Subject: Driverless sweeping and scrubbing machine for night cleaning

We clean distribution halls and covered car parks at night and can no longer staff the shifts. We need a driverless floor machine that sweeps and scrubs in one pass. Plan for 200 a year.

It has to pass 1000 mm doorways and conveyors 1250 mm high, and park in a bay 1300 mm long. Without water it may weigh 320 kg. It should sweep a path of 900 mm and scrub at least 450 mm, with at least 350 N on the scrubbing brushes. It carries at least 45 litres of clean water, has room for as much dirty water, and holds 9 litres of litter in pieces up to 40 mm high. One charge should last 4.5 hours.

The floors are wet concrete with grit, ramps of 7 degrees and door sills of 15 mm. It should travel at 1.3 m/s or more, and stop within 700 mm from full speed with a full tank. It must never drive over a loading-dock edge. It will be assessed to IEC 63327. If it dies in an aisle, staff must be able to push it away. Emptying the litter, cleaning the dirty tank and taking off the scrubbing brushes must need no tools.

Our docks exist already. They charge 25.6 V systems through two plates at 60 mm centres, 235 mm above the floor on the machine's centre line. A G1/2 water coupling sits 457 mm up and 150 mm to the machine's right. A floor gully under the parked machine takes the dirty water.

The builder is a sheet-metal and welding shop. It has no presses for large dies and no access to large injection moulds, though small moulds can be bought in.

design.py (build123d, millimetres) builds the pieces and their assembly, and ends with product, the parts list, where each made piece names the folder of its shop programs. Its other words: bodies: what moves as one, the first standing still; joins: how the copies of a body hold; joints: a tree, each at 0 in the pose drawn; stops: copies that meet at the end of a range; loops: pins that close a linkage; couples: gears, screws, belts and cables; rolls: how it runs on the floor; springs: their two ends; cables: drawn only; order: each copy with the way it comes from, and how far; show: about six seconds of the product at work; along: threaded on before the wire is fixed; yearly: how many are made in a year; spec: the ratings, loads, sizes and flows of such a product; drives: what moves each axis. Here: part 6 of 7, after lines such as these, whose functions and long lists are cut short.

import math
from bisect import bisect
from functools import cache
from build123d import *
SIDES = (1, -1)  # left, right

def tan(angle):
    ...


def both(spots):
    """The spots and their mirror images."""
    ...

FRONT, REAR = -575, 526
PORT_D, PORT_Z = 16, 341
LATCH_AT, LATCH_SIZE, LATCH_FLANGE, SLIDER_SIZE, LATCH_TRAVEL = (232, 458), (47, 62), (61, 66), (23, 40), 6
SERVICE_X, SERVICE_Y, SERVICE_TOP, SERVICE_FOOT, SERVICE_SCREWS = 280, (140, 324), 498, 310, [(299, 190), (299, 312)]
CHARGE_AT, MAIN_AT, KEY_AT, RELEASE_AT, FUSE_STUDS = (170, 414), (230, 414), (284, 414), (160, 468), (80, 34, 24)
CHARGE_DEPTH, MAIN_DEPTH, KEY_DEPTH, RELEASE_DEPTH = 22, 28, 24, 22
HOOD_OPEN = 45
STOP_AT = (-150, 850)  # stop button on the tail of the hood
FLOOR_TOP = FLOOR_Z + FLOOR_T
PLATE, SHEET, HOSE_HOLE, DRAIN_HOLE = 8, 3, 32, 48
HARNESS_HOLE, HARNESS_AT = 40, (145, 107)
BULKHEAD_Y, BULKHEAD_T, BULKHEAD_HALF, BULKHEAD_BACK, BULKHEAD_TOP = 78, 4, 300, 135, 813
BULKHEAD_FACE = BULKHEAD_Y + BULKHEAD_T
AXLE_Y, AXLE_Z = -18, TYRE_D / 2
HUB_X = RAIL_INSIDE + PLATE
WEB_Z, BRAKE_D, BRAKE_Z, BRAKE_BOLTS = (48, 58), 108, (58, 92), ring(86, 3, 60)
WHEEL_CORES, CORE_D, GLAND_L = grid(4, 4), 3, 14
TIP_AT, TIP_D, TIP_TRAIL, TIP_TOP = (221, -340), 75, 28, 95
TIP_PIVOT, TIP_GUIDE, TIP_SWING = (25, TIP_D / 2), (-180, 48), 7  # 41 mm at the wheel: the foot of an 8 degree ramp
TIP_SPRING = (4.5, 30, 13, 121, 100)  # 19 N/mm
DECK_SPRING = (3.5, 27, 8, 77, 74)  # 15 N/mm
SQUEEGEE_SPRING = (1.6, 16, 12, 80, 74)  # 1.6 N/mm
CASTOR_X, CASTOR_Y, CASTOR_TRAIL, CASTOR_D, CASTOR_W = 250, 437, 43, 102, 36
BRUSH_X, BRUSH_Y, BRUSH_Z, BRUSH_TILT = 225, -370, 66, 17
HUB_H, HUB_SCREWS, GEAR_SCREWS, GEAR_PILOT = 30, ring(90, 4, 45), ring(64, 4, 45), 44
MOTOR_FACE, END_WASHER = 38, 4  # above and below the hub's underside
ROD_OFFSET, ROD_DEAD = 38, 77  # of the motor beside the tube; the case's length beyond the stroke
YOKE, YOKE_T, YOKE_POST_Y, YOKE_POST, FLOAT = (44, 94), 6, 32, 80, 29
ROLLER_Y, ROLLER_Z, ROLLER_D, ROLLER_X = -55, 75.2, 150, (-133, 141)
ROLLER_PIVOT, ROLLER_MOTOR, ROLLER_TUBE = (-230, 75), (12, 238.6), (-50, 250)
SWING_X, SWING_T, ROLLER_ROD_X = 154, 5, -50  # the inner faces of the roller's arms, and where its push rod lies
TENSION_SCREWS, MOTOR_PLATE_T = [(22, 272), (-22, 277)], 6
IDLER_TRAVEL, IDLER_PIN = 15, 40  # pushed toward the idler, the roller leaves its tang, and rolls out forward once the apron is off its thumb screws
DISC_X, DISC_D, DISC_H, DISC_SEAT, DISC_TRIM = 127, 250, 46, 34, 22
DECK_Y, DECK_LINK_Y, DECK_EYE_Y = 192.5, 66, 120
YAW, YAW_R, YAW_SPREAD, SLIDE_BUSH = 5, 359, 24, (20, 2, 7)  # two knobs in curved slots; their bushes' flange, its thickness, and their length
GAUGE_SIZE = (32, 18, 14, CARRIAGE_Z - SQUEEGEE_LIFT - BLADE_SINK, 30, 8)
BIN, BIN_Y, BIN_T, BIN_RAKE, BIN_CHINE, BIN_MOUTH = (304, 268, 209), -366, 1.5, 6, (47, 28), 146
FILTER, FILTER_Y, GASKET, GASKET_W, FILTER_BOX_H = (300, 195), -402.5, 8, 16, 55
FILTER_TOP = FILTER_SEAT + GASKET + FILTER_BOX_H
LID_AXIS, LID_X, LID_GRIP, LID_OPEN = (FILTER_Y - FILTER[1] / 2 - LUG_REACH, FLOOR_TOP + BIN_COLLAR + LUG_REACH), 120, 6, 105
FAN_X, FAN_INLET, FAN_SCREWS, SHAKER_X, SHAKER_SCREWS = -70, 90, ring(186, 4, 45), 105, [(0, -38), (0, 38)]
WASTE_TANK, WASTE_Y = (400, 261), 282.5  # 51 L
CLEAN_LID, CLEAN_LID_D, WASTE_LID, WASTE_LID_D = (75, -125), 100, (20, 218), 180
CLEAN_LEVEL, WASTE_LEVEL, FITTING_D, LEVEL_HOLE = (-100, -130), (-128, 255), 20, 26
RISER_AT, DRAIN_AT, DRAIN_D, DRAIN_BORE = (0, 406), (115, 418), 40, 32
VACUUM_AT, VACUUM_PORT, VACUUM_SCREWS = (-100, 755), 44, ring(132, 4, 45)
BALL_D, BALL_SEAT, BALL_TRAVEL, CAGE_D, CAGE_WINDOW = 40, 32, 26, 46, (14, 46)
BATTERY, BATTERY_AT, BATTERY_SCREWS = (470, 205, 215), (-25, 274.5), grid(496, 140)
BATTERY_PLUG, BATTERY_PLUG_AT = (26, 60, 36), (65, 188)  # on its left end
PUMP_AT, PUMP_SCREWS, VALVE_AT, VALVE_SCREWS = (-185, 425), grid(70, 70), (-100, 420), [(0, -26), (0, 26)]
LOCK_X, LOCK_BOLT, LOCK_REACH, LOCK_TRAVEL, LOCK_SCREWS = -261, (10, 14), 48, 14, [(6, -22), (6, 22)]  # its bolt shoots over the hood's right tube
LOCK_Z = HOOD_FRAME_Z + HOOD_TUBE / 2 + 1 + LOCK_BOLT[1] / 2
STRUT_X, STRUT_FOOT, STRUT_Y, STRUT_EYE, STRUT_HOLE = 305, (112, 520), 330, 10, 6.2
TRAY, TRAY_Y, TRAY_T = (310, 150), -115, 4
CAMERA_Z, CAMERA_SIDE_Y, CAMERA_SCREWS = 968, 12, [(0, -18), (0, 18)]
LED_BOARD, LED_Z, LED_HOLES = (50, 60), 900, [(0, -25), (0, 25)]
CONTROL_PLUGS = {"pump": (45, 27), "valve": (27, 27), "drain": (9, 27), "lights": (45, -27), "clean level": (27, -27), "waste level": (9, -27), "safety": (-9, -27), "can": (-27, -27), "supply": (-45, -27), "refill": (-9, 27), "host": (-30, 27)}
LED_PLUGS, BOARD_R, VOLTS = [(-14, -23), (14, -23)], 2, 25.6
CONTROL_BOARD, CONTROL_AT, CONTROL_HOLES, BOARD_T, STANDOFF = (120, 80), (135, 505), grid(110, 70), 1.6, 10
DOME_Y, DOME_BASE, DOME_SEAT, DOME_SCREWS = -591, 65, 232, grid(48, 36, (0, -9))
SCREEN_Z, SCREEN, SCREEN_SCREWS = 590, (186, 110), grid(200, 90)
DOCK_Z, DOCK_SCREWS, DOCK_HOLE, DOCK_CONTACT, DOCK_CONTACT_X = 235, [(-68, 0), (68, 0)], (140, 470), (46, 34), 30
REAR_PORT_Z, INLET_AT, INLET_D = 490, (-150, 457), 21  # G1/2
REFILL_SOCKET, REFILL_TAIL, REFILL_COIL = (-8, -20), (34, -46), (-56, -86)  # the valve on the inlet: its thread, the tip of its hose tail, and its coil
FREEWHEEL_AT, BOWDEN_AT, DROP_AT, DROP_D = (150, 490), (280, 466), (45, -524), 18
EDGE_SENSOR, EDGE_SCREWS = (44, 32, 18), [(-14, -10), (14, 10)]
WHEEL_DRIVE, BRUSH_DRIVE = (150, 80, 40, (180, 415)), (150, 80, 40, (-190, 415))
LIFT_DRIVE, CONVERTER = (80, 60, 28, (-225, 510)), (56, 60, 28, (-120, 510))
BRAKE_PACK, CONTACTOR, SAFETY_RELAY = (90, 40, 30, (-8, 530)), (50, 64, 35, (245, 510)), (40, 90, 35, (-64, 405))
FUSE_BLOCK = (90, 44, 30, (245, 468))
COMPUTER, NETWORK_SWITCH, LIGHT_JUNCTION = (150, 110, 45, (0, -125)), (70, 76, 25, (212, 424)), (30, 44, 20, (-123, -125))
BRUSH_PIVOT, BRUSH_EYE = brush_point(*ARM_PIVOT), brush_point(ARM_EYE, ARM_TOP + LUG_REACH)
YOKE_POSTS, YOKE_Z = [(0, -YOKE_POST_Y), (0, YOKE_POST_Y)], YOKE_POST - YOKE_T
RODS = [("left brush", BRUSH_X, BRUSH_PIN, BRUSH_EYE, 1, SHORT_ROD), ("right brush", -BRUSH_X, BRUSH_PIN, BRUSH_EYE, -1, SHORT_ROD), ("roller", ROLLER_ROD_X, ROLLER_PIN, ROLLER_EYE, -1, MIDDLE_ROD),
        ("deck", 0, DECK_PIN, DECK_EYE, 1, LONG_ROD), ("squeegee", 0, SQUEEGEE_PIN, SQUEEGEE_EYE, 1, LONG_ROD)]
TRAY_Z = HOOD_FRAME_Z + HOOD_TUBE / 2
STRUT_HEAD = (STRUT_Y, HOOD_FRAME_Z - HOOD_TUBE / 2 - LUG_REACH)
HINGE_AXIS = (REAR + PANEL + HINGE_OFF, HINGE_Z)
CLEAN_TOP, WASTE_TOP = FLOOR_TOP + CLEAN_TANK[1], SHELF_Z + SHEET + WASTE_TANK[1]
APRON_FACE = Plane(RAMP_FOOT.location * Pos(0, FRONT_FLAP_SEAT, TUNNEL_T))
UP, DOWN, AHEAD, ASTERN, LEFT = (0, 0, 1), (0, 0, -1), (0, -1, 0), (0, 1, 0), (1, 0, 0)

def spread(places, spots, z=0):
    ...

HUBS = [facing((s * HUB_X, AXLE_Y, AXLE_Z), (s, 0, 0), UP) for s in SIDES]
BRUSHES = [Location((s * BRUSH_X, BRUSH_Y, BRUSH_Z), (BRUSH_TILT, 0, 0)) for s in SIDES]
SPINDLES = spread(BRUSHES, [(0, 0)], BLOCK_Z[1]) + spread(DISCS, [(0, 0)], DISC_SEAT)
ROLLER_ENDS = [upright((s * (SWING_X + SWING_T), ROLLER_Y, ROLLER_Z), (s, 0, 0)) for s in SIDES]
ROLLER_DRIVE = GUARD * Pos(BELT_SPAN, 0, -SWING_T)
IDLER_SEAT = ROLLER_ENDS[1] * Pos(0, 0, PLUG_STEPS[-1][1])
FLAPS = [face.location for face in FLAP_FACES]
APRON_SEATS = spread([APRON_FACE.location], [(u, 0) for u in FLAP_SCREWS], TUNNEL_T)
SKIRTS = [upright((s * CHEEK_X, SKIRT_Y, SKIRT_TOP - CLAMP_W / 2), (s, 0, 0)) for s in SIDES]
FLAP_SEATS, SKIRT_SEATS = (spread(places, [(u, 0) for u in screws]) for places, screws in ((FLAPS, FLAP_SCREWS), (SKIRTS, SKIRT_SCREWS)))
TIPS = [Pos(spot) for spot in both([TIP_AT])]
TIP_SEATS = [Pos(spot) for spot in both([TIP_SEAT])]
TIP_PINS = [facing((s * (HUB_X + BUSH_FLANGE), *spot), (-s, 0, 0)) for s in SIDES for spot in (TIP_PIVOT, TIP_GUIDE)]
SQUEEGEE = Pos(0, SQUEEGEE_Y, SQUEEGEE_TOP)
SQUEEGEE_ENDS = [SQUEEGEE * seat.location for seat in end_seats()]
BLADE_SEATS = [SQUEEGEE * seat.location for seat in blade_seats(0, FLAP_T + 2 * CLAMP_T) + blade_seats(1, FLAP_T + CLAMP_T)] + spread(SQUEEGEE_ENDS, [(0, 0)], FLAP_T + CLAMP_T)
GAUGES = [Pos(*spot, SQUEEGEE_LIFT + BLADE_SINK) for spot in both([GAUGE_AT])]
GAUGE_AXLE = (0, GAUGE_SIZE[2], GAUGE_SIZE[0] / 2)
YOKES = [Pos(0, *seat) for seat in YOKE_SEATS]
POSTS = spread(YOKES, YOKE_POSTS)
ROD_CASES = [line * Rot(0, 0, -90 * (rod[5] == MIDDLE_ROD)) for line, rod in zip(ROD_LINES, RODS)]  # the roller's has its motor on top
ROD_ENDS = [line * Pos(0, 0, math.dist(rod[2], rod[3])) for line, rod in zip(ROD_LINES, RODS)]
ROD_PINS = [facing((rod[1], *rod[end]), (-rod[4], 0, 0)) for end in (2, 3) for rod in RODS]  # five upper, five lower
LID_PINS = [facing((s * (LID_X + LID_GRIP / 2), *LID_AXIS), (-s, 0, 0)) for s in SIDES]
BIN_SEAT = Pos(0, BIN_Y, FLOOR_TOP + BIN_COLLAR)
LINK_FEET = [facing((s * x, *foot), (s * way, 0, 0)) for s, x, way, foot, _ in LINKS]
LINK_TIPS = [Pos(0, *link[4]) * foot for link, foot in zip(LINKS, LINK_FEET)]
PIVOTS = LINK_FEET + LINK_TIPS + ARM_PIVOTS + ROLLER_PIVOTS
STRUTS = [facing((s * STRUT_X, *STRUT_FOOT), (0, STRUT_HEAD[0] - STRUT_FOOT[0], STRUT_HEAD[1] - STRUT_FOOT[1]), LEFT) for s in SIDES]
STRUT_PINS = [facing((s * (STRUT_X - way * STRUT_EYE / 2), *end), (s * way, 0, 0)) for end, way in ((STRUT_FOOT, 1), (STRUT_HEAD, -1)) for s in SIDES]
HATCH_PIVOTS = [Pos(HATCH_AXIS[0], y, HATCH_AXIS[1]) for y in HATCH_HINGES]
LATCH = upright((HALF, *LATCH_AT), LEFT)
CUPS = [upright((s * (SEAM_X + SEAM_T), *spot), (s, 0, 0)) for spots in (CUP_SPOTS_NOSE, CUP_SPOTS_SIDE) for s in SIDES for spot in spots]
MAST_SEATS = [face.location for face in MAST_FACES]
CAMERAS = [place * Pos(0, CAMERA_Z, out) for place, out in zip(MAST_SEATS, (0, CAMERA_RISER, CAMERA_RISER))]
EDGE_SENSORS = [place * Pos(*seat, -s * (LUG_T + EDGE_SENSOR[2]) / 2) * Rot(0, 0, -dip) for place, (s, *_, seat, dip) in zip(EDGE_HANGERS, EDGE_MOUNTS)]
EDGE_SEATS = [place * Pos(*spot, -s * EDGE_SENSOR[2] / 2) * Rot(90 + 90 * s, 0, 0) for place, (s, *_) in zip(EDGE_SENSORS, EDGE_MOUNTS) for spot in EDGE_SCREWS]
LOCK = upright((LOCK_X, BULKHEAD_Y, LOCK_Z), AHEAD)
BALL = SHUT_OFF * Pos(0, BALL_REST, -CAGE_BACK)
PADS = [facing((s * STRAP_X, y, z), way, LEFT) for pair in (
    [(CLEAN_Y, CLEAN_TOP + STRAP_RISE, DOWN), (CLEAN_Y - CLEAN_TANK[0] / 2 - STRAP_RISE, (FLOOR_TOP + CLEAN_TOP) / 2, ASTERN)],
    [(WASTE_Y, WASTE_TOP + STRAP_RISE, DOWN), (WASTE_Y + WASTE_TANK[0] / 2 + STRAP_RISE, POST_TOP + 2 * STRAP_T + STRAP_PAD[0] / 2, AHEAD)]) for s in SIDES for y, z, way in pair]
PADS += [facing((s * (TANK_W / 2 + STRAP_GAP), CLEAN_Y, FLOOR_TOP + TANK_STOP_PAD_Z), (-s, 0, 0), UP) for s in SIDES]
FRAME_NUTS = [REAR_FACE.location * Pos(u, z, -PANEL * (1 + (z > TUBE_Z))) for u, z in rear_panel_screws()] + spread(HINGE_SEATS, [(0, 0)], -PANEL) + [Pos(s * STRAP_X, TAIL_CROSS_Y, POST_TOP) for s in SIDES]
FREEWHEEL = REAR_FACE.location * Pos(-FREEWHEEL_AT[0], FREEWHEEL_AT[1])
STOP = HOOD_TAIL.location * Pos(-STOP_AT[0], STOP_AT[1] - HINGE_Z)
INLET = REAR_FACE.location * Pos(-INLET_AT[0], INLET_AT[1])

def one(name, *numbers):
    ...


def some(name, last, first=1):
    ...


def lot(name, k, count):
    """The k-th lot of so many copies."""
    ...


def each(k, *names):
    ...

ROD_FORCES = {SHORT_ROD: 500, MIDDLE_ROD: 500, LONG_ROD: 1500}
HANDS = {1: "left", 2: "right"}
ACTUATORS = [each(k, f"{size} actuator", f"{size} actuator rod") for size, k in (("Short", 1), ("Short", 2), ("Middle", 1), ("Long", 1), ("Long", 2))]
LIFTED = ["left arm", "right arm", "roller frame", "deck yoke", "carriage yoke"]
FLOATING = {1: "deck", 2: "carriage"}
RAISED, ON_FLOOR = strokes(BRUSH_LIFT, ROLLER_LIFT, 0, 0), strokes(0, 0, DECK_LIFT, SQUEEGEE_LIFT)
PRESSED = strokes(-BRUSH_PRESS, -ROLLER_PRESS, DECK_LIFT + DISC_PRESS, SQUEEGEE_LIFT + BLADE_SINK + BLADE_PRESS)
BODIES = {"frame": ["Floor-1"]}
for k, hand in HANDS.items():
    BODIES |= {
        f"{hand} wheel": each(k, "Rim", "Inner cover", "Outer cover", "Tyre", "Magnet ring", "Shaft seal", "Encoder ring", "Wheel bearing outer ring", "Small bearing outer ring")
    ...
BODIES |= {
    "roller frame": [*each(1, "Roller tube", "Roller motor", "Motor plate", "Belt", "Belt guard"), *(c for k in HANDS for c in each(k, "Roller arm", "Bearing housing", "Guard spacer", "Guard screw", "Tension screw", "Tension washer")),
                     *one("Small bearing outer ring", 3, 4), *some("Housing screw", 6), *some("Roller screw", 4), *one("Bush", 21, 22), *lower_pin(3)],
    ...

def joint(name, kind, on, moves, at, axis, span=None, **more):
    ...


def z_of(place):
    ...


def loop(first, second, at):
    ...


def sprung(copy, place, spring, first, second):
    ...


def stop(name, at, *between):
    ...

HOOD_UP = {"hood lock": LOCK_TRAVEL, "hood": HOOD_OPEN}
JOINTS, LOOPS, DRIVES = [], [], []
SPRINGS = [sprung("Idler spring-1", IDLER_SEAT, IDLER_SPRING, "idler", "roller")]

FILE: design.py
STOPS = [
    stop("hood", 0, "Hood front tube-1", "Buffer-1"), stop("hood", HOOD_OPEN, "Gas spring rod-1", "Gas spring tube-1"), stop("hatch", 90, "Hatch hinge leaf-1", "Left panel-1"),
    *[stop("latch", at, "Latch slider-1", "Latch-1") for at in (0, LATCH_TRAVEL)], *[stop("hood lock", at, "Hood bolt-1", "Hood lock-1") for at in (0, LOCK_TRAVEL)],
    *[stop("squeegee yaw", s * YAW, "Slide bush-1", "Squeegee carriage-1") for s in SIDES],
    *[stop("float ball", at, "Float ball-1", "Float valve-1") for at in (0, BALL_TRAVEL)],
    stop("idler", 0, "Idler pin-1", "Idler stub-1"), stop("idler", IDLER_TRAVEL, "Idler plug-1", "Idler stub-1"),
    stop("filter box", 0, "Filter-1", "Bin rim-1"), stop("filter box", LID_OPEN, "Filter box end-2", "Lid bracket-1"), stop("bin", 0, "Bin rim-1", "Bin collar-1"),
    stop("deck float", 0, "Yoke-1", "Yoke post-1"), stop("deck float", FLOAT, "Eye lug-7", "Deck-1"),
    stop("carriage float", 0, "Yoke-2", "Yoke post-3"), stop("carriage float", FLOAT, "Eye lug-9", "Squeegee carriage-1"),
]

for k, hand in HANDS.items():
    side, strut = SIDES[k - 1], STRUTS[k - 1]
    JOINTS += [
        joint(f"{hand} wheel", "hinge", "frame", f"{hand} wheel", HUBS[k - 1].position, LEFT),
        joint(f"{hand} rocker", "hinge", "frame", f"{hand} rocker", TIP_PINS[2 * k - 2].position, (-1, 0, 0), [0, TIP_SWING]),
        joint(f"{hand} anti-tip swivel", "hinge", f"{hand} rocker", f"{hand} anti-tip fork", TIPS[k - 1].position + (0, 0, TIP_TOP - 9), UP),
        joint(f"{hand} anti-tip wheel", "hinge", f"{hand} anti-tip fork", f"{hand} anti-tip wheel", TIPS[k - 1].position + (0, TIP_TRAIL, TIP_D / 2), LEFT),
        joint(f"{hand} castor swivel", "hinge", "frame", f"{hand} castor fork", (side * CASTOR_X, CASTOR_Y, 126), UP),
        joint(f"{hand} castor wheel", "hinge", f"{hand} castor fork", f"{hand} castor wheel", (side * CASTOR_X, CASTOR_Y + CASTOR_TRAIL, CASTOR_D / 2), LEFT),
        joint(f"{hand} arm", "hinge", "frame", f"{hand} arm", (side * BRUSH_X, *BRUSH_PIVOT), LEFT),
        joint(f"{hand} brush", "hinge", f"{hand} arm", f"{hand} brush", SPINDLES[k - 1].position, z_of(BRUSHES[k - 1])),
        joint(f"{hand} gas spring eye", "hinge", "frame", f"{hand} gas spring rod", strut.position, LEFT),
        joint(f"{hand} gas spring", "slide", f"{hand} gas spring rod", f"{hand} gas spring tube", strut.position, z_of(strut)),
    ]
    LOOPS.append(loop("hood", f"{hand} gas spring tube", (side * STRUT_X, *STRUT_HEAD)))
    STOPS += [stop(f"{hand} rocker", at, f"Bush-{22 + 2 * k}", f"Wheel hanger-{k}") for at in (0, TIP_SWING)]
    SPRINGS += [sprung(f"Anti-tip spring-{k}", TIP_SEATS[k - 1], TIP_SPRING, f"{hand} rocker", "frame"), sprung(f"Deck spring-{k}", POSTS[k - 1], DECK_SPRING, "deck", "deck yoke"),
                sprung(f"Squeegee spring-{k}", POSTS[k + 1], SQUEEGEE_SPRING, "carriage", "carriage yoke")]
    DRIVES += [
        {"joint": f"{hand} wheel", "by": each(k, "Stator", "Magnet ring"), "rated": 35, "peak": 65, "speed": 561, "brake": True},  # held to 1.3 m/s
        {"joint": f"{hand} brush", "by": each(k, "Brush gearmotor", "Brush gearmotor shaft"), "rated": 7, "peak": 14, "speed": 600},
        {"joint": f"{hand} disc", "by": each(k, "Disc gearmotor", "Disc gearmotor shaft"), "rated": 14, "peak": 28, "speed": 1080},
    ]
for k, (foot, tip) in enumerate(zip(LINK_FEET, LINK_TIPS), 1):
    carried = "deck" if k < 5 else "carriage"
    JOINTS.append(joint(f"link {k}", "hinge", "frame", f"link {k}", foot.position, LEFT))
    if k % 4 == 1:
        JOINTS.append(joint(f"{carried} pivot", "hinge", f"link {k}", carried, tip.position, LEFT))
    else:
        LOOPS.append(loop(carried, f"link {k}", tip.position))
JOINTS += [
    *[joint(f"{hand} disc", "hinge", "deck", f"{hand} disc", SPINDLES[k + 1].position, UP) for k, hand in HANDS.items()],
    *[joint(f"{hand} gauge swivel", "hinge", "carriage", f"{hand} gauge fork", GAUGES[k - 1].position + (0, 0, GAUGE_SIZE[3] - 9), UP) for k, hand in HANDS.items()],
    *[joint(f"{hand} gauge wheel", "hinge", f"{hand} gauge fork", f"{hand} gauge wheel", GAUGES[k - 1].position + GAUGE_AXLE, LEFT) for k, hand in HANDS.items()],
    joint("roller frame", "hinge", "frame", "roller frame", (0, *ROLLER_PIVOT), LEFT),
    joint("roller", "hinge", "roller frame", "roller", (0, ROLLER_Y, ROLLER_Z), LEFT),
    joint("roller rotor", "hinge", "roller frame", "roller rotor", ROLLER_DRIVE.position, LEFT),
    joint("idler", "slide", "roller", "idler", IDLER_SEAT.position, z_of(IDLER_SEAT), [0, IDLER_TRAVEL]),
    *[joint(f"{name} float", "slide", name, f"{name} yoke", YOKES[k - 1].position + (0, 0, YOKE_Z), DOWN, [0, FLOAT], after={f"{RODS[2 + k][0]} lift": PRESSED[2 + k]}) for k, name in FLOATING.items()],
    joint("filter box", "hinge", "frame", "filter box", (0, *LID_AXIS), LEFT, [0, LID_OPEN], after=HOOD_UP, holds_by="hand"),
    joint("bin", "slide", "frame", "bin", BIN_SEAT.position, UP, [0, BIN[2] + 10], after=HOOD_UP | {"filter box": LID_OPEN}, comes_out=True, holds_by="hand"),
    joint("squeegee yaw", "hinge", "carriage", "squeegee", SQUEEGEE.position, UP, [-YAW, YAW], holds_by="load"),
    joint("float ball", "slide", "frame", "float ball", BALL.position, UP, [0, BALL_TRAVEL], holds_by="load"),
    joint("hood", "hinge", "frame", "hood", (0, *HINGE_AXIS), (-1, 0, 0), [0, HOOD_OPEN], after={"hood lock": LOCK_TRAVEL}, holds_by=["Gas spring rod-1", "Gas spring tube-1"]),
    joint("hood lock", "slide", "frame", "hood bolt", LOCK.position, LEFT, [0, LOCK_TRAVEL], holds_by=["Hood lock-1", "Hood bolt-1"]),
    joint("hatch", "hinge", "frame", "hatch", HATCH_PIVOTS[0].position, ASTERN, [0, 90], after={"latch": LATCH_TRAVEL}, holds_by="hand"),
    joint("latch", "slide", "hatch", "latch slider", LATCH.position, DOWN, [0, LATCH_TRAVEL], holds_by=["Latch-1", "Latch slider-1"]),  # this and the hood lock are shut by a spring inside the unit
]
for (name, *_, size), case, end, pair, carried, *span in zip(RODS, ROD_CASES, ROD_ENDS, ACTUATORS, LIFTED, RAISED, PRESSED):
    seated = {"after": {carried.replace("yoke", "float"): 0}} if "yoke" in carried else {}  # off the floor, the springs keep a yoke on its stop
    JOINTS += [joint(f"{name} actuator", "hinge", "frame", f"{name} actuator", case.position, LEFT),
               joint(f"{name} lift", "slide", f"{name} actuator", f"{name} rod", case.position, z_of(case), sorted(span), **seated)]
    LOOPS.append(loop(carried, f"{name} rod", end.position))
    DRIVES.append({"joint": f"{name} lift", "by": pair, "rated": ROD_FORCES[size], "peak": ROD_FORCES[size], "speed": 10, "brake": True})
DRIVES.append({"joint": "roller", "by": ["Roller motor-1", "Roller motor shaft-1"], "rated": 4.5, "peak": 9, "speed": 4320})


def put(copies, way=None, travel=1200, then=None):
    """A step of assembly: the way that the copies come from, and the way before that if they are brought round a corner."""
    step = {"put": [copies] if isinstance(copies, str) else copies}
    if then:
        return step | {"path": [[round(v, 3) for v in Vector(way) * travel], [round(v, 3) for v in Vector(then) * 1200]]}
    return step | ({"from": [round(v, 5) for v in way], "travel": travel} if way else {})


def group(name, *steps):
    return {"group": name, "steps": list(steps)}


def driven(copies, places, travel=35, way=1, then=None):
    """Screws or nuts, each along the z of its place."""
    ways = {}
    for copy, place in zip(copies, places, strict=True):
        ways.setdefault(tuple(round(way * v, 5) for v in z_of(place)), []).append(copy)
    return [put(alike, axis, travel, then) for axis, alike in ways.items()]


def hub_motor(k, out, back):
    return [
        group(f"inner cover {k}", put(f"Inner cover-{k}"), put(f"Shaft seal-{k}", back), put(each(k, "Wheel bearing inner ring", "Wheel bearing outer ring"), out), put([f"Encoder ring-{k}", f"Cover O-ring-{2 * k - 1}"], out)),
        group(f"stator {k}", put(f"Stator carrier-{k}"), put(each(k, "Stator", "Winding", "Hall board"), back), put([f"Brake-{k}", *lot("Brake disc", k, 2)], out), put(lot("Brake screw", k, 3), back)),
        group(f"rim {k}", put(f"Rim-{k}"), put(f"Magnet ring-{k}", out), put(f"Tyre-{k}", out)),
        group(f"outer cover {k}", put(f"Outer cover-{k}"), put(each(k, "Small bearing inner ring", "Small bearing outer ring"), back), put(f"Cover O-ring-{2 * k}", back)),
        group(f"hub motor {k}", put(f"Axle-{k}"), put(f"@inner cover {k}", out), put(f"Bearing circlip-{k}", out), put(f"Key-{k}", DOWN), put(f"@stator {k}", out),
              put(f"Stator circlip-{k}", out), put(f"@rim {k}", out), put(lot("Inner cover screw", k, 8), back), put(f"@outer cover {k}", out), put(lot("Outer cover screw", k, 8), out), put(f"Axle gland-{k}", back)),
        put(f"@hub motor {k}", out), put(lot("Axle screw", k, 4), back, 35),
    ]


def anti_tip(k, out, back):
    return [
        group(f"rocker {k}", put(f"Anti-tip rocker-{k}"), put(f"Spring seat-{2 * k - 1}", UP)),
        put(one("Bush", 21 + 2 * k, 22 + 2 * k), out), put(f"Anti-tip spring-{k}", DOWN, 11, AHEAD), put(f"@rocker {k}", DOWN, 11, out), put(lot("Anti-tip pin", k, 2), back, 35),
    ]


def anti_tip_castor(k, out):
    return [
        group(f"anti-tip castor {k}", put(f"Anti-tip neck-{k}"), put(f"Anti-tip pad-{k}", AHEAD), put(each(k, "Anti-tip stem", "Anti-tip fork", "Anti-tip wheel"), DOWN)),
        put(f"@anti-tip castor {k}", DOWN), put(lot("Anti-tip screw", k, 2), out),
    ]


def spindle_steps(k, motor):
    axis, copy = z_of(SPINDLES[k - 1]), 2 - k % 2
    return [put(each(copy, motor, f"{motor} shaft"), axis), put(lot(f"{motor} screw", copy, 4), -axis), *[put(piece, -axis) for piece in each(k, "Brush hub", "End washer", "End screw")]]


def flap_steps(k, flap):
    way, seats = z_of(FLAPS[k - 1]), FLAP_SEATS[4 * k - 4:4 * k]
    return [put(flap, way), put(f"Flap strip-{k}", way), *driven(lot("Flap screw", k, 4), seats, 50, -1, DOWN), *driven(lot("Flap nut", k, 4), seats, 15, 1, DOWN)]


def pinned(*numbers):
    return [step for n in numbers for step in driven([f"Actuator pin-{n}"], [ROD_PINS[n - 1]], {6: 90, 7: 90, 8: 55, 10: 130}.get(n, 65)) + driven([f"Actuator nut-{n}"], [ROD_PINS[n - 1]], 15, -1)]


def pivots(first, last, nuts=(), then=None):
    places = PIVOTS[first - 1:last]
    return driven(some("Pivot screw", last, first), places, 25.5) + (driven(nuts, places, 12, -1, then) if nuts else [])


def bushed_links(first, last):
    steps = []
    for k in range(first, last + 1):
        way = z_of(LINK_TIPS[k - 1])
        steps += [group(f"link {k}", put(f"Link-{k}"), put(one("Bush", k, k + 8), -way)), put(f"@link {k}", way, 12, UP)]
    return steps


RIGHT = (-1, 0, 0)
OUTWARD = {1: (LEFT, RIGHT), 2: (RIGHT, LEFT)}
FRAME_ORDER = [
    put("Floor-1"), put("Front cross tube-1", DOWN), put(some("Rail", 2) + some("Nose rail", 2), DOWN), put([*some("Cross tube", 2), "Sill tube-1"], DOWN),
    put(some("Castor post", 2) + some("Wheel hanger", 2) + some("Brush lug", 4) + some("Squeegee lug", 2) + one("Gallows", 5, 6), DOWN), put(some("Castor pad", 2), DOWN),
    put("Spring seat-2", LEFT), put("Spring seat-4", RIGHT), put("Seam plate-1", LEFT), put("Seam plate-2", RIGHT), put(some("Gallows", 4) + some("Tall gallows", 4) + some("Lid bracket", 2) + some("Tank stop", 2), UP),
    *[put(copy, UP) for copy in some("Bin collar", 2)], put(some("Front sensor hanger", 2) + some("Rear sensor hanger", 2), DOWN),
    group("bulkhead", put("Bulkhead-1"), put(some("Standoff", 4), AHEAD)), put("@bulkhead", UP), put("Shelf-1", UP), put(some("Rear post", 2), UP), put("Hinge tube-1", UP),
    put(some("Harness grommet", 2), UP, 20, ASTERN), *driven(some("Frame rivet nut", 14), FRAME_NUTS), *[put(f"Bush-{k}", -z_of(PIVOTS[k - 1]), 12, DOWN) for k in range(17, 21)],
]
RUNNING_GEAR_ORDER = [
    *[step for k in HANDS for step in anti_tip(k, *OUTWARD[k]) + hub_motor(k, *OUTWARD[k])],
    *[put(each(k, "Castor plate", "Castor fork", "Castor spring block", "Castor wheel"), DOWN) for k in HANDS],
    *[put(lot("Castor nut", k, 2), way, 30) for k, way in enumerate((LEFT, RIGHT, LEFT, RIGHT), 1)], put(some("Castor bolt", 8), UP, 30),
    *[put(pair, DOWN) for pair in ACTUATORS], *pinned(1, 2, 3, 4, 5),
    *[step for k in HANDS for step in (group(f"arm {k}", put(f"Brush arm-{k}"), put(lot("Eye lug", k, 2), UP), *spindle_steps(k, "Brush gearmotor")),
                                       put(f"@arm {k}", -z_of(BRUSHES[0]), 70, AHEAD))],
    *pivots(17, 20, some("Pivot nut", 10, 7), (0, -0.6, -0.8)), *pinned(6, 7),
    group("roller end 1", put("Bearing housing-1"), put(each(3, "Small bearing inner ring", "Small bearing outer ring"), RIGHT), put("Roller stub-1", RIGHT)),
    group("roller end 2", put("Bearing housing-2"), put(each(4, "Small bearing inner ring", "Small bearing outer ring"), LEFT), *[put(copy, LEFT) for copy in each(1, "Idler stub", "Idler spring", "Idler plug")],
          put("Idler bush-1", RIGHT), put("Idler pin-1", RIGHT)),
    group("roller frame", put("Roller tube-1"), put(one("Eye lug", 5, 6), ASTERN), *[step for k, (out, back) in OUTWARD.items() for step in (put(f"Roller arm-{k}", out), put(f"Bush-{20 + k}", back, 15, DOWN))]),
    group("roller drive", put("Motor plate-1"), put(each(1, "Roller motor", "Roller motor shaft"), RIGHT), put(some("Roller screw", 4), LEFT)),
    group("apron", put("Apron-1"), *flap_steps(1, "Front flap-1")),
    group("roller unit", put("Tunnel cheek-2"), put(each(1, "Tunnel", "Ramp"), LEFT), put("Tunnel cheek-1", LEFT), put("Tunnel bridge-1", UP), put(some("Roller lug", 2), AHEAD),
          *flap_steps(2, "Flap-1"),
          *[put(copies, z_of(place)) for k, place in enumerate(SKIRTS, 1) for copies in (f"Skirt-{k}", f"Skirt strip-{k}", lot("Skirt screw", k, 4))],
          put("@roller frame", ASTERN), *pivots(21, 22), *[step for k, (out, back) in OUTWARD.items() for step in (put(f"@roller end {k}", out), put(lot("Housing screw", k, 3), out))],
          put("@roller drive", RIGHT, 40, UP), put(some("Tension washer", 2), LEFT), put(some("Tension screw", 2), LEFT), put(each(1, "Motor pulley", "Roller pulley"), LEFT),
          *driven(some("Set screw", 2), [place * Rot(0, 90, 0) for place in (ROLLER_DRIVE, ROLLER_ENDS[0])]), put("Belt-1", LEFT),
          put(some("Guard spacer", 2), LEFT), put("Belt guard-1", LEFT), put(some("Guard screw", 2), LEFT),
          put("Roller-1", RIGHT, 8.5, DOWN) | {"aside": {copy: [-IDLER_TRAVEL, 0, 0] for copy in BODIES["idler"]}},
          put("@apron", APRON_FACE.z_dir, 3, DOWN), *driven(some("Apron screw", 4), APRON_SEATS, 15)),
    put("@roller unit", DOWN), put(some("Tunnel screw", 4), DOWN), *pinned(8),
    *[group(f"yoke {k}", put(f"Yoke-{k}"), put(lot("Eye lug", 3 + k, 2), DOWN)) for k in FLOATING],
    group("deck", put("Deck-1"), *bushed_links(1, 4), *pivots(9, 12, some("Plain nut", 4)), put("Spray bar-1", UP), put(some("Spray bar screw", 2), UP),
          put(some("Deck spring", 2), UP), put("@yoke 1", UP), put(lot("Yoke post", 1, 2), UP), put(one("Plain nut", 5, 6), DOWN),
          *[step for k in HANDS for step in spindle_steps(k + 2, "Disc gearmotor")], put(some("Pot magnet", 8), DOWN)),
    put("@deck", DOWN), *pivots(1, 4), *pinned(9),
    group("blades", put("Squeegee body-1"), put("Suction spigot-1", UP), put("Front blade backing-1", AHEAD), put("Front blade-1", AHEAD), put("Front blade strip-1", AHEAD), put("Rear blade-1", ASTERN), put("Rear blade strip-1", ASTERN),
          *driven(some("End seal", 2), SQUEEGEE_ENDS), *driven(some("End seal strip", 2), SQUEEGEE_ENDS), *driven(some("Blade screw", 18), BLADE_SEATS), put(some("Slide bush", 2), UP)),
    group("squeegee", put("Squeegee carriage-1"), *[put(each(k, "Gauge stem", "Gauge fork", "Gauge wheel"), DOWN) for k in HANDS], put(some("Gauge nut", 2), UP),
          *bushed_links(5, 8), *pivots(13, 16, some("Pivot nut", 4)),
          put(some("Squeegee spring", 2), UP), put("@yoke 2", UP), put(lot("Yoke post", 2, 2), UP), put(one("Pivot nut", 5, 6), DOWN), put("@blades", DOWN), put(some("Yaw screw", 2), UP)),
    put("@squeegee", DOWN), *pivots(5, 8), *pinned(10),
]
INSIDE_ORDER = [
    put(each(1, "Wheel drive", "Brush drive", "Lift drive", "Converter", "Brake pack", "Contactor", "Safety relay", "Control board"), ASTERN, 110, LEFT),
    put(some("Unit screw", 14) + some("Board screw", 4), ASTERN, 110, LEFT),
    put("Pump-1", UP, 30, RIGHT), put("Water valve-1", UP, 110, RIGHT), put(some("Pump screw", 6), UP),
    put(["Cable grommet-1", "Hose grommet-1"], UP, 60, LEFT), put("Cable grommet-2", UP), put("Network switch-1", UP, 30, LEFT), put(one("Tray screw", 5, 6), UP),
    put("Battery-1", LEFT), *[put(lot("Battery screw", k, 2), UP, 30, out) for k, (out, back) in OUTWARD.items()],
    group("socket box", put("Socket box-1"), put(each(1, "Charge socket", "Main switch", "Key switch", "Hood release", "Fuse block"), LEFT), put(some("Fuse block screw", 2), LEFT),
          put(["Charge socket nut-1", *one("Switch nut", 1, 3, 4)], RIGHT)), put("@socket box", LEFT), put(some("Socket box screw", 2), UP),
    *driven(one("Strap pad", 9, 10), PADS[8:]),
    group("clean tank", put("Clean tank-1"), put(some("Tank elbow", 2), RIGHT), put("Overflow elbow-1", UP), put(each(1, "Clean lid", "Tank grommet"), UP), put("Clean level switch-1", UP)), put("@clean tank", UP),
    group("waste tank", put("Waste tank-1"), put(["Tank riser-1", "Drain boss-1"], DOWN),
          {"put": ["Float valve-1", "Float ball-1"], "path": [[0, 40, 0], [WASTE_LID[0] - VACUUM_AT[0], WASTE_LID[1] - WASTE_Y + WASTE_TANK[0] / 2 - 98, 0], [0, 0, 200]]},  # in by the lid's opening
          put(["Waste lid-1", "Tank grommet-2"], UP), put("Waste level switch-1", UP)), put("@waste tank", UP), put("Drain valve-1", DOWN, 18, LEFT),
    *[step for n, strap in enumerate(some("Clean strap", 2) + some("Waste strap", 2), 1) for step in (group(f"strap {n}", put(strap), *driven(lot("Strap pad", n, 2), PADS[2 * n - 2:2 * n], 20, 1, LEFT)), put(f"@strap {n}", UP))],
    put(some("Strap washer", 2), UP), put(some("Clean strap screw", 2) + some("Waste strap screw", 2), UP), put(some("Strap tab screw", 4), AHEAD), put(some("Buffer", 2), UP),
    group("vacuum motor", put("Vacuum motor-1"), put("Vacuum gasket-1", ASTERN)), put("@vacuum motor", AHEAD, 25, UP), put(some("Vacuum motor screw", 4), AHEAD, 120, UP),
    put(each(1, "Hood lock", "Hood bolt"), AHEAD), put(some("Lock screw", 2), AHEAD), put(some("Drop sensor", 2), UP), put(some("Drop sensor nut", 2), DOWN),
    *driven(some("Edge sensor", 4), EDGE_SEATS[::2]), *driven(some("Edge sensor screw", 8), EDGE_SEATS),
    group("bin", put("Bin wrapper-1"), put(each(1, "Bin end", "Bin sill", "Bin grip"), UP), put("Bin rim-1", UP)), put("@bin", UP),
    group("filter box", put("Filter box-1"), put(some("Filter box end", 2), DOWN), put(one("Eye lug", 11, 12), AHEAD), put(each(1, "Dust fan", "Shaker"), UP), put(some("Fan screw", 6), UP), put(some("Fan nut", 6), DOWN),
          put("Filter-1", DOWN), put("Filter screw-1", LEFT), put("Filter screw-2", RIGHT)),
    put("@filter box", UP), *driven(some("Lid pin", 2), LID_PINS), *driven(some("Lid nut", 2), LID_PINS, 15, -1),
]
PANEL_ORDER = [
    group("nose", put("Nose-1"), put(some("Screw cup", 4) + some("Nose tab", 2) + ["Dome shelf-1"], ASTERN), put(each(1, "Left pocket", "Right pocket", "Port camera", "Dome niche"), ASTERN),
          put(each(1, "Dome lidar", "Dome lidar window"), AHEAD), put(some("Dome screw", 4), DOWN)),
    put("@nose", AHEAD), *driven(some("Panel screw", 4), CUPS[:4]), put(some("Nose tab screw", 2), UP),
    put(some("Scanner", 2), UP), put(some("Front scanner screw", 4), UP),
    *[step for k, (out, back) in OUTWARD.items() for step in (put(lot("Scanner spacer", k, 2), out), put(f"Scanner-{k + 2}", out), put(lot("Rear scanner screw", k, 2), UP, 40, out))],
    group("rear panel", put("Rear panel-1"), put(each(1, "Screen", "Refill inlet", "Freewheel button"), ASTERN), put(["Dock block-1", *some("Dock contact", 2)], ASTERN), put(some("Screen screw", 4) + some("Dock screw", 2), ASTERN),
          put(["Refill inlet nut-1", "Switch nut-5", "Port camera-2", *some("Rear panel nut", 6)], AHEAD), put("Refill valve-1", AHEAD)),
    put("@rear panel", ASTERN), put(one("Rear panel screw", 4, 8), ASTERN),
]
HOOD_ORDER = [
    group("mast", put("Mast-1"), put("Mast head-1", UP), *driven(some("Standoff", 10, 5), spread(MAST_SEATS, LED_HOLES), 15, -1)),
    group("hood frame", put("Hood front tube-1"), put(some("Hood side tube", 2), UP), put("Hood rear tube-1", UP), put(some("Gas spring lug", 2), DOWN), put("Computer tray-1", UP), put("@mast", UP), put(some("Hood rivet nut", 4), z_of(STOP)),
          put(each(1, "Computer", "Light junction"), UP), put(some("Tray screw", 4), UP), put("Hood spring-1", DOWN), *driven(some("LED board", 3), MAST_SEATS, 300), *driven(some("Board screw", 10, 5), spread(MAST_SEATS, LED_HOLES)),
          *driven(some("Camera spacer", 4), spread(CAMERAS[1:], CAMERA_SCREWS)), *driven(some("Depth camera", 3), CAMERAS, 300),
          *driven(some("Camera screw", 2) + some("Side camera screw", 4), spread(CAMERAS, CAMERA_SCREWS), 45), *driven(some("Camera boot", 3), CAMERAS),
          *[put(each(k, "Gas spring rod", "Gas spring tube"), DOWN) for k in HANDS], *driven(one("Gas spring pin", 3, 4), STRUT_PINS[2:]), *driven(one("Gas spring nut", 3, 4), STRUT_PINS[2:], 35, -1)),
    group("lamp", put("Lamp bezel-1"), put("Headlight-1", ASTERN)),
    group("lidar", put("Top plate-1"), put("Top lidar-1", UP), put(some("Lidar screw", 4), DOWN)),
    group("hood", put("Hood-1"), put("@lamp", AHEAD), put("Antenna-1", DOWN), put("Turret shell-1", DOWN), put("Turret seal-1") | {"in_place": "poured"},
          put("Turret cap-1", UP), put("Front light comb-1", AHEAD), *[put(f"Side light comb-{k}", (s * 0.8, 0, 0.6)) for k, s in zip(HANDS, SIDES)],
          *[put(f"Corner light comb-{k}", (s * 0.6, -0.6, 0.5)) for k, s in zip(HANDS, SIDES)],
          put("@hood frame", DOWN), put(some("Hood bond", 2)) | {"in_place": "poured"},
          put("Light strip-1", DOWN), put("@lidar", UP), put(some("Top screw", 4), UP), put("Stop button-1", z_of(STOP)), put("Switch nut-2", -z_of(STOP), 50)),
    put("@hood", UP) | {"aside": {"Hood bolt-1": [LOCK_TRAVEL, 0, 0]}},
    *[put(each(k, "Hinge foot", "Hinge leaf"), ASTERN) for k in HANDS], put(some("Hinge foot screw", 4), ASTERN), put(some("Hinge leaf screw", 4), z_of(STOP)),
    *driven(some("Gas spring pin", 2), STRUT_PINS[:2], 60), *driven(some("Gas spring nut", 2), STRUT_PINS[:2], 10, -1),
]
SIDE_ORDER = [
    group("side 1", put("Left panel-1"), put([*lot("Screw cup", 3, 2), "Slot frame-1"], RIGHT), put("Hatch-1", RIGHT), *[put(each(k, "Hatch hinge foot", "Hatch hinge leaf"), RIGHT) for k in HANDS],
          put(each(1, "Latch", "Latch slider"), RIGHT)),
    group("side 2", put("Right panel-1"), put([*lot("Screw cup", 4, 2), "Slot frame-2"], LEFT)),
    put("@side 1", LEFT), put("@side 2", RIGHT), *driven(some("Panel screw", 8, 5), CUPS[4:]),
    put(one("Rear panel screw", 1, 2, 3, 5, 6, 7), ASTERN),
]
BRUSH_ORDER = [
    *[put(each(k, "Side brush block", "Side brush bristles"), -z_of(place), 13, -Plane(place).y_dir) for k, place in zip(HANDS, BRUSHES)], *driven(some("Brush screw", 8), spread(SPINDLES[:2], HUB_SCREWS), 40, -1),
    *[step for k, (out, back) in OUTWARD.items() for step in anti_tip_castor(k, out)],
    *[put(each(k, "Disc block", "Disc ring", "Disc bristles"), DOWN) for k in HANDS],
]
ORDER = FRAME_ORDER + RUNNING_GEAR_ORDER + INSIDE_ORDER + PANEL_ORDER + HOOD_ORDER + SIDE_ORDER + BRUSH_ORDER


# ---------------------------------------------------------------- cables and hoses
def lead(d, colour, *way):
    """A cable round the given corners; a body's name among them says what carries the corners after it."""
    body, bodies, corners = "frame", [], []
    for item in way:
        if isinstance(item, str):
            body = item
        else:
            bodies, corners = [*bodies, body], [*corners, Vector(item)]
    legs = [b - a for a, b in zip(corners, corners[1:])]
    ways = [leg.normalized() for leg in legs]
    turns = [0, *(tan(a.get_angle(b) / 2) for a, b in zip(ways, ways[1:])), 0]
    marks = [(bodies[0], corners[0], ways[0])]
    for k in range(1, len(legs)):
        reach = turns[k] * min(3.5 * d, *(0.98 * legs[j].length / (turns[j] + turns[j + 1]) for j in (k - 1, k)))
        marks += [(bodies[k], corners[k] - ways[k - 1] * reach, ways[k - 1]), (bodies[k], corners[k] + ways[k] * reach, ways[k])]
    marks.append((bodies[-1], corners[-1], ways[-1]))
    return {"d": d, "finish": f"{colour} rubber", "through": [[body, [round(v, 2) for v in at], [round(v, 4) for v in along]] for body, at, along in marks]}


def back_of(unit, x, z, y):
    """The last leg of a cable that runs in the bay at y and plugs into the back of a unit on the bulkhead."""
    u, v = unit[3]
    return (u + x, y, v + z), (u + x, BULKHEAD_FACE + unit[2], v + z)


def edge_of(unit, x, side):
    """A socket on the top (1) or the underside (-1) of a unit on the bulkhead."""
    return unit[3][0] + x, BULKHEAD_FACE + unit[2] - 10, unit[3][1] + side * unit[1] / 2


def on_board(plug, y):
    x, z = CONTROL_AT[0] - CONTROL_PLUGS[plug][0], CONTROL_AT[1] + CONTROL_PLUGS[plug][1]
    return (x, y, z), (x, BULKHEAD_Y + STANDOFF + BOARD_T, z)


def behind(spot, depth, y, z, x):
    """The last leg of a cable that runs at x behind the service panel, to a terminal on the back of a part of that depth."""
    return (x, spot[0] + y, spot[1] + z), (SERVICE_X - depth, spot[0] + y, spot[1] + z)


def fuse_stud(y, z, x):
    return behind(FUSE_BLOCK[3], FUSE_STUDS[2], y, z, x)


def key_terminal(y, z, x):
    return behind(KEY_AT, KEY_DEPTH, y, z, x)


def over_bay(y, z):
    """From left to right through the bay, over the deck's push rod."""
    return (50, y, z), (-40, y, z)


def right_gap(z, y=158, start=-260):
    """Power and the stop circuit run aft between the clean tank and the right panel, and turn into the bay behind the bulkhead."""
    return (-309, start, z), (-309, y, z)


def left_gap(k):
    """Data runs round the left scanner and aft along the floor, outside the exhaust hose, to the network switch."""
    y, z = 392 + 6 * k, 341 + 5.5 * k
    return (225, -556, z + 20), (308, -470, z + 20), (308, -380, z), (308, -100, z), (322, -20, z), (322, y, z), (NETWORK_SWITCH[3][0] + NETWORK_SWITCH[0] / 2, y, z)


def to_safety_relay(k):
    """From the nose round the right scanner, and aft along the floor, in stacks of four."""
    stack, level = divmod(k, 4)
    x, y, z = -309 + 6 * stack, 142 + 6 * level + 12 * stack, 350 + 5 * level
    inward = (-100, y, z - 8 * stack)
    return (-225, -552, 362 + 5 * k), (x, -470, z + 12), (x, -380, z), (x, *inward[1:]), inward, *back_of(SAFETY_RELAY, 8 * level - 12, -20 - 16 * stack, y)


def from_edge_sensor(k, z):
    """Out of the sensor's back, and up through the floor's opening for a brush motor or a rear scanner."""
    (x, y), back = ((193, -488), (260, 463))[k // 2], [local(EDGE_SENSORS[k], -EDGE_SENSOR[0] / 2 - out, 0, 0) for out in (0, 14)]
    return *back, (SIDES[k % 2] * x, y, 252), (SIDES[k % 2] * x, y, z)


def over_hinge(k):
    """Up the tail, along the hood's hinge line, where it only twists, and up inside the hood."""
    x, z, low = -100 - 10 * k, 680 + 8 * k, 476 + 9 * k
    return (-265 - 7 * k, 486, low), (-190, 486, low), (x, 503, low), (x, 503, 610), (x, 490, 645), (x, 490, z), "hood", (90 - 10 * k, 490, z), (90 - 10 * k, 490, 846)


def local(place, *point):
    return tuple((place * Pos(*point)).position)


def wheel_leads(k):
    """Three phases and the core of Hall sensors, encoder and brake, through the gland in the hollow axle."""
    side, hub, cores, inside = SIDES[k - 1], HUBS[k - 1], [], -PLATE - 7.5
    for (a, b), colour in zip(WHEEL_CORES, ("yellow", "green", "blue", "black")):
        x, y, z = HARNESS_AT[0] + 6 * side + b, HARNESS_AT[1] + a, edge_of(WHEEL_DRIVE, 0, -1)[2]
        flank_x, level = side * (HUB_X + inside + a), 288 + b
        crossing = [(100, 71 + a, 322 + b), (-150, 71 + a, 322 + b), (-175, 105, level)] * (side < 0)
        cores.append(lead(CORE_D, colour, (x, y, z), (x, y, level), *crossing, (flank_x, 85, level), (flank_x, AXLE_Y - b, 215 + 2 * b),
                          *(local(hub, u, side * b, w) for u, w in ((a, inside + a), (a, 39.3 - a), (22, 44.4 - a))), local(hub, 46, 3 * side * b, 43 - a)))
    return cores + [lead(2, "red", local(hub, 46, 9, 41), local(hub, 32, 9, 41), local(hub, 40, 0, 47), local(hub, 40, 0, BRAKE_Z[0]))]


def dock_lead(colour, u):
    (x, y), z = DOCK_HOLE, DOCK_Z - u
    return lead(8, colour, (0, 518, z), (0, 490, z), (x + u, 490, z), (x + u, y, 310), (x + u, y, 460 + u), (228, 380, 468 + u), *fuse_stud(28, u, 228))

def from_junction(x, way):
    """Out of the light junction's rear (1) or front (-1) face."""
    u, v = LIGHT_JUNCTION[3]
    return [(u + x, v + way * (LIGHT_JUNCTION[1] / 2 + out), TRAY_Z + TRAY_T + 10) for out in (0, 25)]


def led_plug(board, plug, reach=14):
    u, v = LED_PLUGS[plug]
    return [local(MAST_SEATS[board], u, LED_Z + v, STANDOFF - SHEET + BOARD_T + out) for out in (0, reach)]


BRUSH_TOPS = [[local(place, 0, 0, MOTOR_FACE + 150 + rise) for rise in (0, 45)] for place in SPINDLES[:2]]
ROD_TOPS = [[local(place, ROD_OFFSET, 0, 14 - rise) for rise in (0, 40)] for place in ROD_CASES]
COMPUTER_BACK = COMPUTER[3][1] + COMPUTER[1] / 2
SWITCH_TOP, FUSE_TOP = FLOOR_TOP + NETWORK_SWITCH[2], FUSE_BLOCK[3][1] + FUSE_STUDS[1] / 2
PLUG_FACE = BATTERY_AT[1] + BATTERY_PLUG_AT[0] - BATTERY_PLUG[1] / 2

# Rails. Battery, 25.6 V, 150 A: its plug, the main switch, the fuse block. The ways of its switched bar: motor rail, logic rail, two spare.
# Logic rail, 25.6 V, 15 A: through the key switch to converter, safety relay, brake pack, network switch and control board. Hood rail, 12 V, 10 A: converter to computer.
# Wheel drive, 2 x 40 A: phases, Hall sensors, encoders and brakes of both hub motors. Lift drive, 6 x 4 A: the five actuators with their sensors.
# Brush drive, 90 A in all; at their peaks side brushes 2 x 10 A, roller 36 A, discs 2 x 32 A, vacuum motor 20 A, dust fan 6 A, shaker 1 A. All three drives hang on the control board's CAN bus.
# Control board: pump and the water, drain and refill valves, fed through a contact of the safety relay; headlight, light strip and LED boards, each on its own outlet of the light junction. It reads the three floats.
# It opens the refill valve only on the dock, until the full float rises; without power the valve is shut.
# Network switch, with power on its ports: four scanners, dome lidar, two cameras and screen. Computer: top lidar, three depth cameras and antenna.
# Stop circuit, 13 of the safety relay's 16 inputs: stop button, hood lock, four scanners' fields, two drop sensors, four edge sensors and the charge socket's pilot.
# The motors brake at once. After 0.1 s, when the spring brakes have closed, the relay drops the contactor, whose mirror contact it reads,
# takes the torque off the wheel and brush drives, and cuts the water. The freewheel button opens the brakes again from the brake pack, 24 V, 1.7 A, with all else dead.
# Dock contacts and charge socket, 50 A: a 16 mm2 core for each pole, to the two ways of the block's charging bar. That bar hangs on the battery's side of the main switch,
# so the battery charges with the switch off, and a charger feeds no rail past it. A plug in the socket trips the pilot, which keeps the drives dead and the brakes shut.
CABLES = [
    lead(10, "red", (217, PLUG_FACE, 516), (217, MAIN_AT[0] + 6, 516), *behind(MAIN_AT, MAIN_DEPTH, 6, 0, 217)),
    lead(10, "red", *behind(MAIN_AT, MAIN_DEPTH, -6, 0, 218)[::-1], *fuse_stud(-23, 12, 218)),
    lead(10, "black", (223, PLUG_FACE, 532), (223, 252, 532), *fuse_stud(7, 0, 223)),
    lead(10, "red", (266, 215, FUSE_TOP), (266, 215, 528), *back_of(CONTACTOR, 17, 18, 150)),
    lead(8, "red", edge_of(CONTACTOR, -5, -1), (240, 106, 455)),
    lead(8, "black", (262, 205, 456), (245, 180, 448), *back_of(WHEEL_DRIVE, 65, 30, 150)),
    lead(8, "red", *back_of(CONTACTOR, -12, 27, 150)[::-1], (-150, 150, 537), *back_of(BRUSH_DRIVE, 40, 32, 150)),
    lead(8, "black", (266, 235, FUSE_TOP), (266, 235, 547), (250, 162, 547), (-170, 162, 547), *back_of(BRUSH_DRIVE, 20, 32, 162)),
    *[lead(5, colour, edge_of(LIFT_DRIVE, x, -1), (LIFT_DRIVE[3][0] + x, 99, 455)) for x, colour in ((-20, "red"), (0, "black"), (20, "grey"))],
    lead(8, "red", *behind(CHARGE_AT, CHARGE_DEPTH, 5, 0, 229)[::-1], *fuse_stud(-34, -10, 229)),
    lead(8, "black", *behind(CHARGE_AT, CHARGE_DEPTH, -5, 0, 220)[::-1], *fuse_stud(-35, 2, 220)),
    dock_lead("red", 5), dock_lead("black", -5),
    lead(8, "red", *behind(MAIN_AT, MAIN_DEPTH, 6, 6, 232)[::-1], *fuse_stud(-9, -11, 232)),  # the battery's stud on the main switch to the charging bar

    lead(5, "red", *fuse_stud(36, -12, 238)[::-1], *key_terminal(0, 7, 238)),
    lead(5, "red", *key_terminal(7, 0, 236)[::-1], (236, 415, 400), (236, 415, SWITCH_TOP)),
    lead(5, "red", *key_terminal(-7, 0, 238)[::-1], (238, 240, 380), (238, 146, 380), (180, 140, 420), *on_board("supply", 140)),
    lead(6, "red", *key_terminal(0, -7, 230)[::-1], (230, 240, 370), (230, 160, 370), (75, 160, 370), (75, 160, 528), *back_of(CONVERTER, 0, 18, 160)),
    lead(4, "red", edge_of(CONVERTER, 10, -1), (-110, 100, 462), (-78, 107, 462), edge_of(SAFETY_RELAY, -14, 1)),  # looped on from the converter's input, like the next
    lead(4, "red", (-92, 100, 530), (-53, 100, 530)),
    lead(4, "orange", *back_of(BRAKE_PACK, 30, 16, 132)[::-1], (214, 132, 549), (214, 460, 549), (146, 470, FREEWHEEL_AT[1]), local(FREEWHEEL, 4, 0, -30)),
    lead(4, "orange", local(FREEWHEEL, -4, 0, -30), (154, 478, FREEWHEEL_AT[1]), *back_of(WHEEL_DRIVE, 34, -23, 390)),
    lead(4, "grey", *on_board("can", 136)[::-1], *back_of(WHEEL_DRIVE, -18, 32, 136)),
    lead(4, "grey", *back_of(WHEEL_DRIVE, -60, 32, 148)[::-1], *over_bay(148, 512), *back_of(BRUSH_DRIVE, 68, 32, 148)),

    lead(5, "yellow", *on_board("safety", 124)[::-1], *over_bay(124, 512), (-62, 124, 480), (-62, 107, 462), edge_of(SAFETY_RELAY, 2, 1)),
    lead(4, "yellow", *back_of(CONTACTOR, -12, 2, 132)[::-1], (-54, 132, 512), *back_of(SAFETY_RELAY, 10, 25, 132)),
    lead(4, "yellow", *back_of(WHEEL_DRIVE, -68, 32, 140)[::-1], *over_bay(140, 512), (-64, 140, 490), *back_of(SAFETY_RELAY, 0, 25, 140)),
    lead(4, "yellow", *back_of(BRUSH_DRIVE, 68, 15, 138)[::-1], *back_of(SAFETY_RELAY, -12, 25, 138)),
    lead(3, "yellow", local(LOCK, 20, 0, 24), local(LOCK, 20, 0, 44), (-241, 30, 694), (-292, 30, 694), (-292, 30, 540), (-316, 60, 502), (-316, 152, 502), (-100, 152, 470), *back_of(SAFETY_RELAY, -12, 12, 152)),
    lead(4, "yellow", (-266, -516, 350), (-266, -516, 375), *to_safety_relay(0)[1:]),
    lead(4, "yellow", (266, -516, 350), (266, -516, 378), (200, -560, 378), *to_safety_relay(3)),
    *[lead(4, "yellow", (x, y, FLOOR_TOP + 12), (x, y, 362 + 5 * k), (x - 15, -560, 362 + 5 * k), *to_safety_relay(k)) for k, (x, y) in enumerate(both([DROP_AT]), 1)],
    lead(4, "yellow", (-284, 478, 364), (-284, 478, 410), (-270, 380, 410), (-270, 160, 400), *back_of(SAFETY_RELAY, -4, -5, 160)),
    lead(4, "yellow", (284, 478, 364), (284, 478, 410), (180, 486, 410), (150, 512, 410), (-150, 512, 410), (-180, 486, 418), (-276, 470, 418), (-270, 154, 408), *back_of(SAFETY_RELAY, 6, 3, 154)),
    lead(4, "yellow", *from_edge_sensor(0, 383), (185, -556, 383), (-175, -556, 383), (-205, -482, 372), (-275, -476, 362), *to_safety_relay(4)[1:]),
    lead(4, "yellow", *from_edge_sensor(1, 384), (-275, -476, 368), *to_safety_relay(5)[1:]),
    lead(4, "yellow", *from_edge_sensor(2, 402), (180, 486, 402), (150, 512, 402), (-150, 512, 402), (-180, 486, 410), (-262, 470, 410), (-264, 148, 419), *back_of(SAFETY_RELAY, 14, 14, 148)),
    lead(4, "yellow", *from_edge_sensor(3, 402), (-264, 380, 402), (-264, 142, 402), (-250, 142, 380), (-110, 142, 380), *back_of(SAFETY_RELAY, 4, -11, 142)),
    lead(4, "yellow", *behind(CHARGE_AT, CHARGE_DEPTH, 0, -9, 238)[::-1], (222, 167, 412), (90, 167, 519), *over_bay(167, 519), *back_of(SAFETY_RELAY, 13, -22, 167)),  # the charge socket's pilot
    lead(4, "black", local(LOCK, 27, 0, 12), (-208, 66, LOCK_Z), (-208, 71, 684), (250, 71, 684), (BOWDEN_AT[0], 70, 660), (BOWDEN_AT[0], 66, BOWDEN_AT[1]), (BOWDEN_AT[0], 110, BOWDEN_AT[1]), (236, 128, 468),
         *behind(RELEASE_AT, RELEASE_DEPTH, 0, 0, 236)),  # the hood lock's Bowden cable

    *wheel_leads(1), *wheel_leads(2),
    lead(6, "black", "left arm", *BRUSH_TOPS[0], "frame", (298, -420, 400), (298, -270, 370), (298, -219, 341), (-295, -219, 341), *right_gap(425, start=-120), *back_of(BRUSH_DRIVE, -45, 10, 158)),
    lead(6, "black", "right arm", *BRUSH_TOPS[1], "frame", (-309, -380, 413), *right_gap(413), *back_of(BRUSH_DRIVE, -55, -2, 158)),
    lead(8, "black", "roller frame", (SWING_X - MOTOR_PLATE_T - 120, *ROLLER_MOTOR), (-5, *ROLLER_MOTOR), "frame", (-10, 62, 198), (-154, 112, 206), edge_of(BRUSH_DRIVE, 36, -1)),
    lead(8, "black", "deck", (DISC_X, DECK_Y - 45, 265), (DISC_X, 110, 265), (70, 58, 190), "frame", (-60, 58, 186), (-136, 112, 186), edge_of(BRUSH_DRIVE, 54, -1)),
    lead(8, "black", "deck", (-DISC_X, DECK_Y - 45, 265), (-DISC_X, 115, 265), (-95, 85, 196), "frame", (-145, 112, 196), edge_of(BRUSH_DRIVE, 45, -1)),
    lead(7, "black", (-141, 0, VACUUM_AT[1]), (-291, 0, VACUUM_AT[1]), (-291, 0, 590), (-309, 0, 520), (-309, 0, 437), (-309, 158, 437), *back_of(BRUSH_DRIVE, -35, 22, 158)),
    # The fan's and the shaker's leads leave the filter box on its hinge line
    lead(5, "black", "filter box", (FAN_X - 40, FILTER_Y, FILTER_TOP + 65), (-160, FILTER_Y, FILTER_TOP + 65), (-160, *LID_AXIS), "frame", (-200, *LID_AXIS), (-309, -450, 402), *right_gap(402), *back_of(BRUSH_DRIVE, -62, -13, 158)),
    lead(4, "black", "filter box", (SHAKER_X, FILTER_Y - 29, FILTER_TOP + 30), (SHAKER_X, -506, FILTER_TOP + 20), (SHAKER_X, -506, FILTER_TOP - 10), (-154, -506, FILTER_TOP - 10), (-154, LID_AXIS[0] - 5, LID_AXIS[1]),
         "frame", (-205, LID_AXIS[0] - 5, LID_AXIS[1]), (-300, -450, 420), *right_gap(446, 166), *back_of(BRUSH_DRIVE, -20, 31, 166)),
    lead(4, "grey", "left brush actuator", *ROD_TOPS[0], "frame", (292, -260, 440), (292, -211, 339), (-292, -211, 339), (-296, -190, 486), *right_gap(486, 145, -120), *back_of(LIFT_DRIVE, -30, -24, 145)),
    lead(4, "grey", "right brush actuator", *ROD_TOPS[1], "frame", (-309, -290, 494), (-309, 145, 494), *back_of(LIFT_DRIVE, -20, -16, 145)),
    lead(4, "grey", "roller actuator", local(ROD_CASES[2], 30, 22, 29), local(ROD_CASES[2], 30, 37, 29), "frame", (-90, 100, 290), (-145, 99, 290), (-145, 99, 358), (-180, 135, 358), (-195, 135, 440), *back_of(LIFT_DRIVE, 30, -22, 135)),
    lead(4, "grey", "deck actuator", *ROD_TOPS[3], "frame", (20, 126, 520), (-170, 126, 520), *back_of(LIFT_DRIVE, 18, 10, 126)),
    lead(4, "grey", "squeegee actuator", *ROD_TOPS[4], "frame", (-30, 460, 515), (-266, 390, 510), (-266, 140, 510), *back_of(LIFT_DRIVE, -5, 0, 140)),
    lead(5, "black", (-145, PUMP_AT[1], 404), (-145, PUMP_AT[1], 440), (-180, 390, 527), (-272, 390, 527), (-272, 166, 527), *on_board("pump", 166)),
    lead(4, "black", (-68, VALVE_AT[1], 377), (-68, VALVE_AT[1], 430), (-100, 398, 535), (-279, 398, 535), (-279, 141, 535), *on_board("valve", 141)),
    lead(4, "black", local(INLET, 0, 13, sum(REFILL_COIL) / 2), local(INLET, 0, 60, sum(REFILL_COIL) / 2), (-170, 404, 548), (-272, 404, 548), (-272, 155, 548), (-190, 155, 543), *on_board("refill", 155)),
    lead(4, "black", (192, DRAIN_AT[1], 520), (244, DRAIN_AT[1], 520), (244, 280, 548), (222, 141, 540), *on_board("drain", 141)),
    lead(4, "white", (-114, CLEAN_LEVEL[1], CLEAN_TOP + 7), (-135, CLEAN_LEVEL[1], CLEAN_TOP + 7), (-160, CLEAN_LEVEL[1], 699), (-292, CLEAN_LEVEL[1], 699), (-292, CLEAN_LEVEL[1], 500), (-322, -60, 473), (-322, 156, 473),
         *over_bay(156, 512)[::-1], *on_board("clean level", 156)),
    lead(3, "white", (WASTE_LEVEL[0], WASTE_LEVEL[1] - 14, WASTE_TOP + 7), (WASTE_LEVEL[0], 150, WASTE_TOP + 7), (-210, 40, WASTE_TOP + 20), (-210, 40, 698), (-293, 40, 698), (-293, 50, 520), (-322, 70, 479), (-322, 164, 479),
         *over_bay(164, 512)[::-1], *on_board("waste level", 164)),

    lead(5, "blue", (278, -504, 350), (278, -504, 385), *left_gap(3)[1:]),
    lead(5, "blue", (-272, -500, 350), (-272, -500, 385), (-200, -567, 372), (180, -567, 372), *left_gap(2)),
    lead(5, "blue", (0, DOME_Y + DOME_BASE / 2, 250), (0, -522, 250), (50, -522, 250), (55, -562, 290), (55, -566, 366), (180, -566, 366), *left_gap(1)),
    lead(4, "blue", (0, FRONT + 22, PORT_Z + 6), (0, -532, PORT_Z + 6), (28, -532, 356), (40, -562, 360), (180, -562, 360), *left_gap(0)),
    lead(5, "blue", (290, 490, 364), (290, 490, 395), (235, 450, 395), (235, 450, SWITCH_TOP)),
    lead(5, "blue", (-290, 490, 364), (-290, 490, 430), (-190, 484, 436), (-100, 508, 440), (100, 508, 440), (190, 480, 430), (190, 450, 400), (190, 450, SWITCH_TOP)),
    lead(4, "blue", (14, 512, REAR_PORT_Z), (60, 512, REAR_PORT_Z), (170, 490, 450), (205, 450, 420), (205, 450, SWITCH_TOP)),
    lead(5, "blue", (60, 514, SCREEN_Z - SCREEN[1] / 2), (60, 514, 470), (180, 490, 460), (220, 450, 420), (220, 450, SWITCH_TOP)),

    lead(6, "red", *back_of(CONVERTER, -10, 4, 134)[::-1], (-265, 150, 520), (-265, 300, 476), *over_hinge(0), (90, 100, 846), (66, -20, 800), (66, -20, 752), (66, COMPUTER_BACK, 752)),
    lead(5, "blue", (205, 400, SWITCH_TOP), (205, 400, 424), (160, 505, 424), (-110, 505, 424), *over_hinge(1)[3:], (80, 100, 846), (58, -10, 790), (58, -10, 742), (58, COMPUTER_BACK, 742)),
    lead(4, "yellow", *back_of(SAFETY_RELAY, -12, -10, 166)[::-1], (-279, 166, 395), (-279, 380, 494), *over_hinge(2), (20, 455, 850), (STOP_AT[0], 455, STOP_AT[1]), local(STOP, 0, 0, -42)),
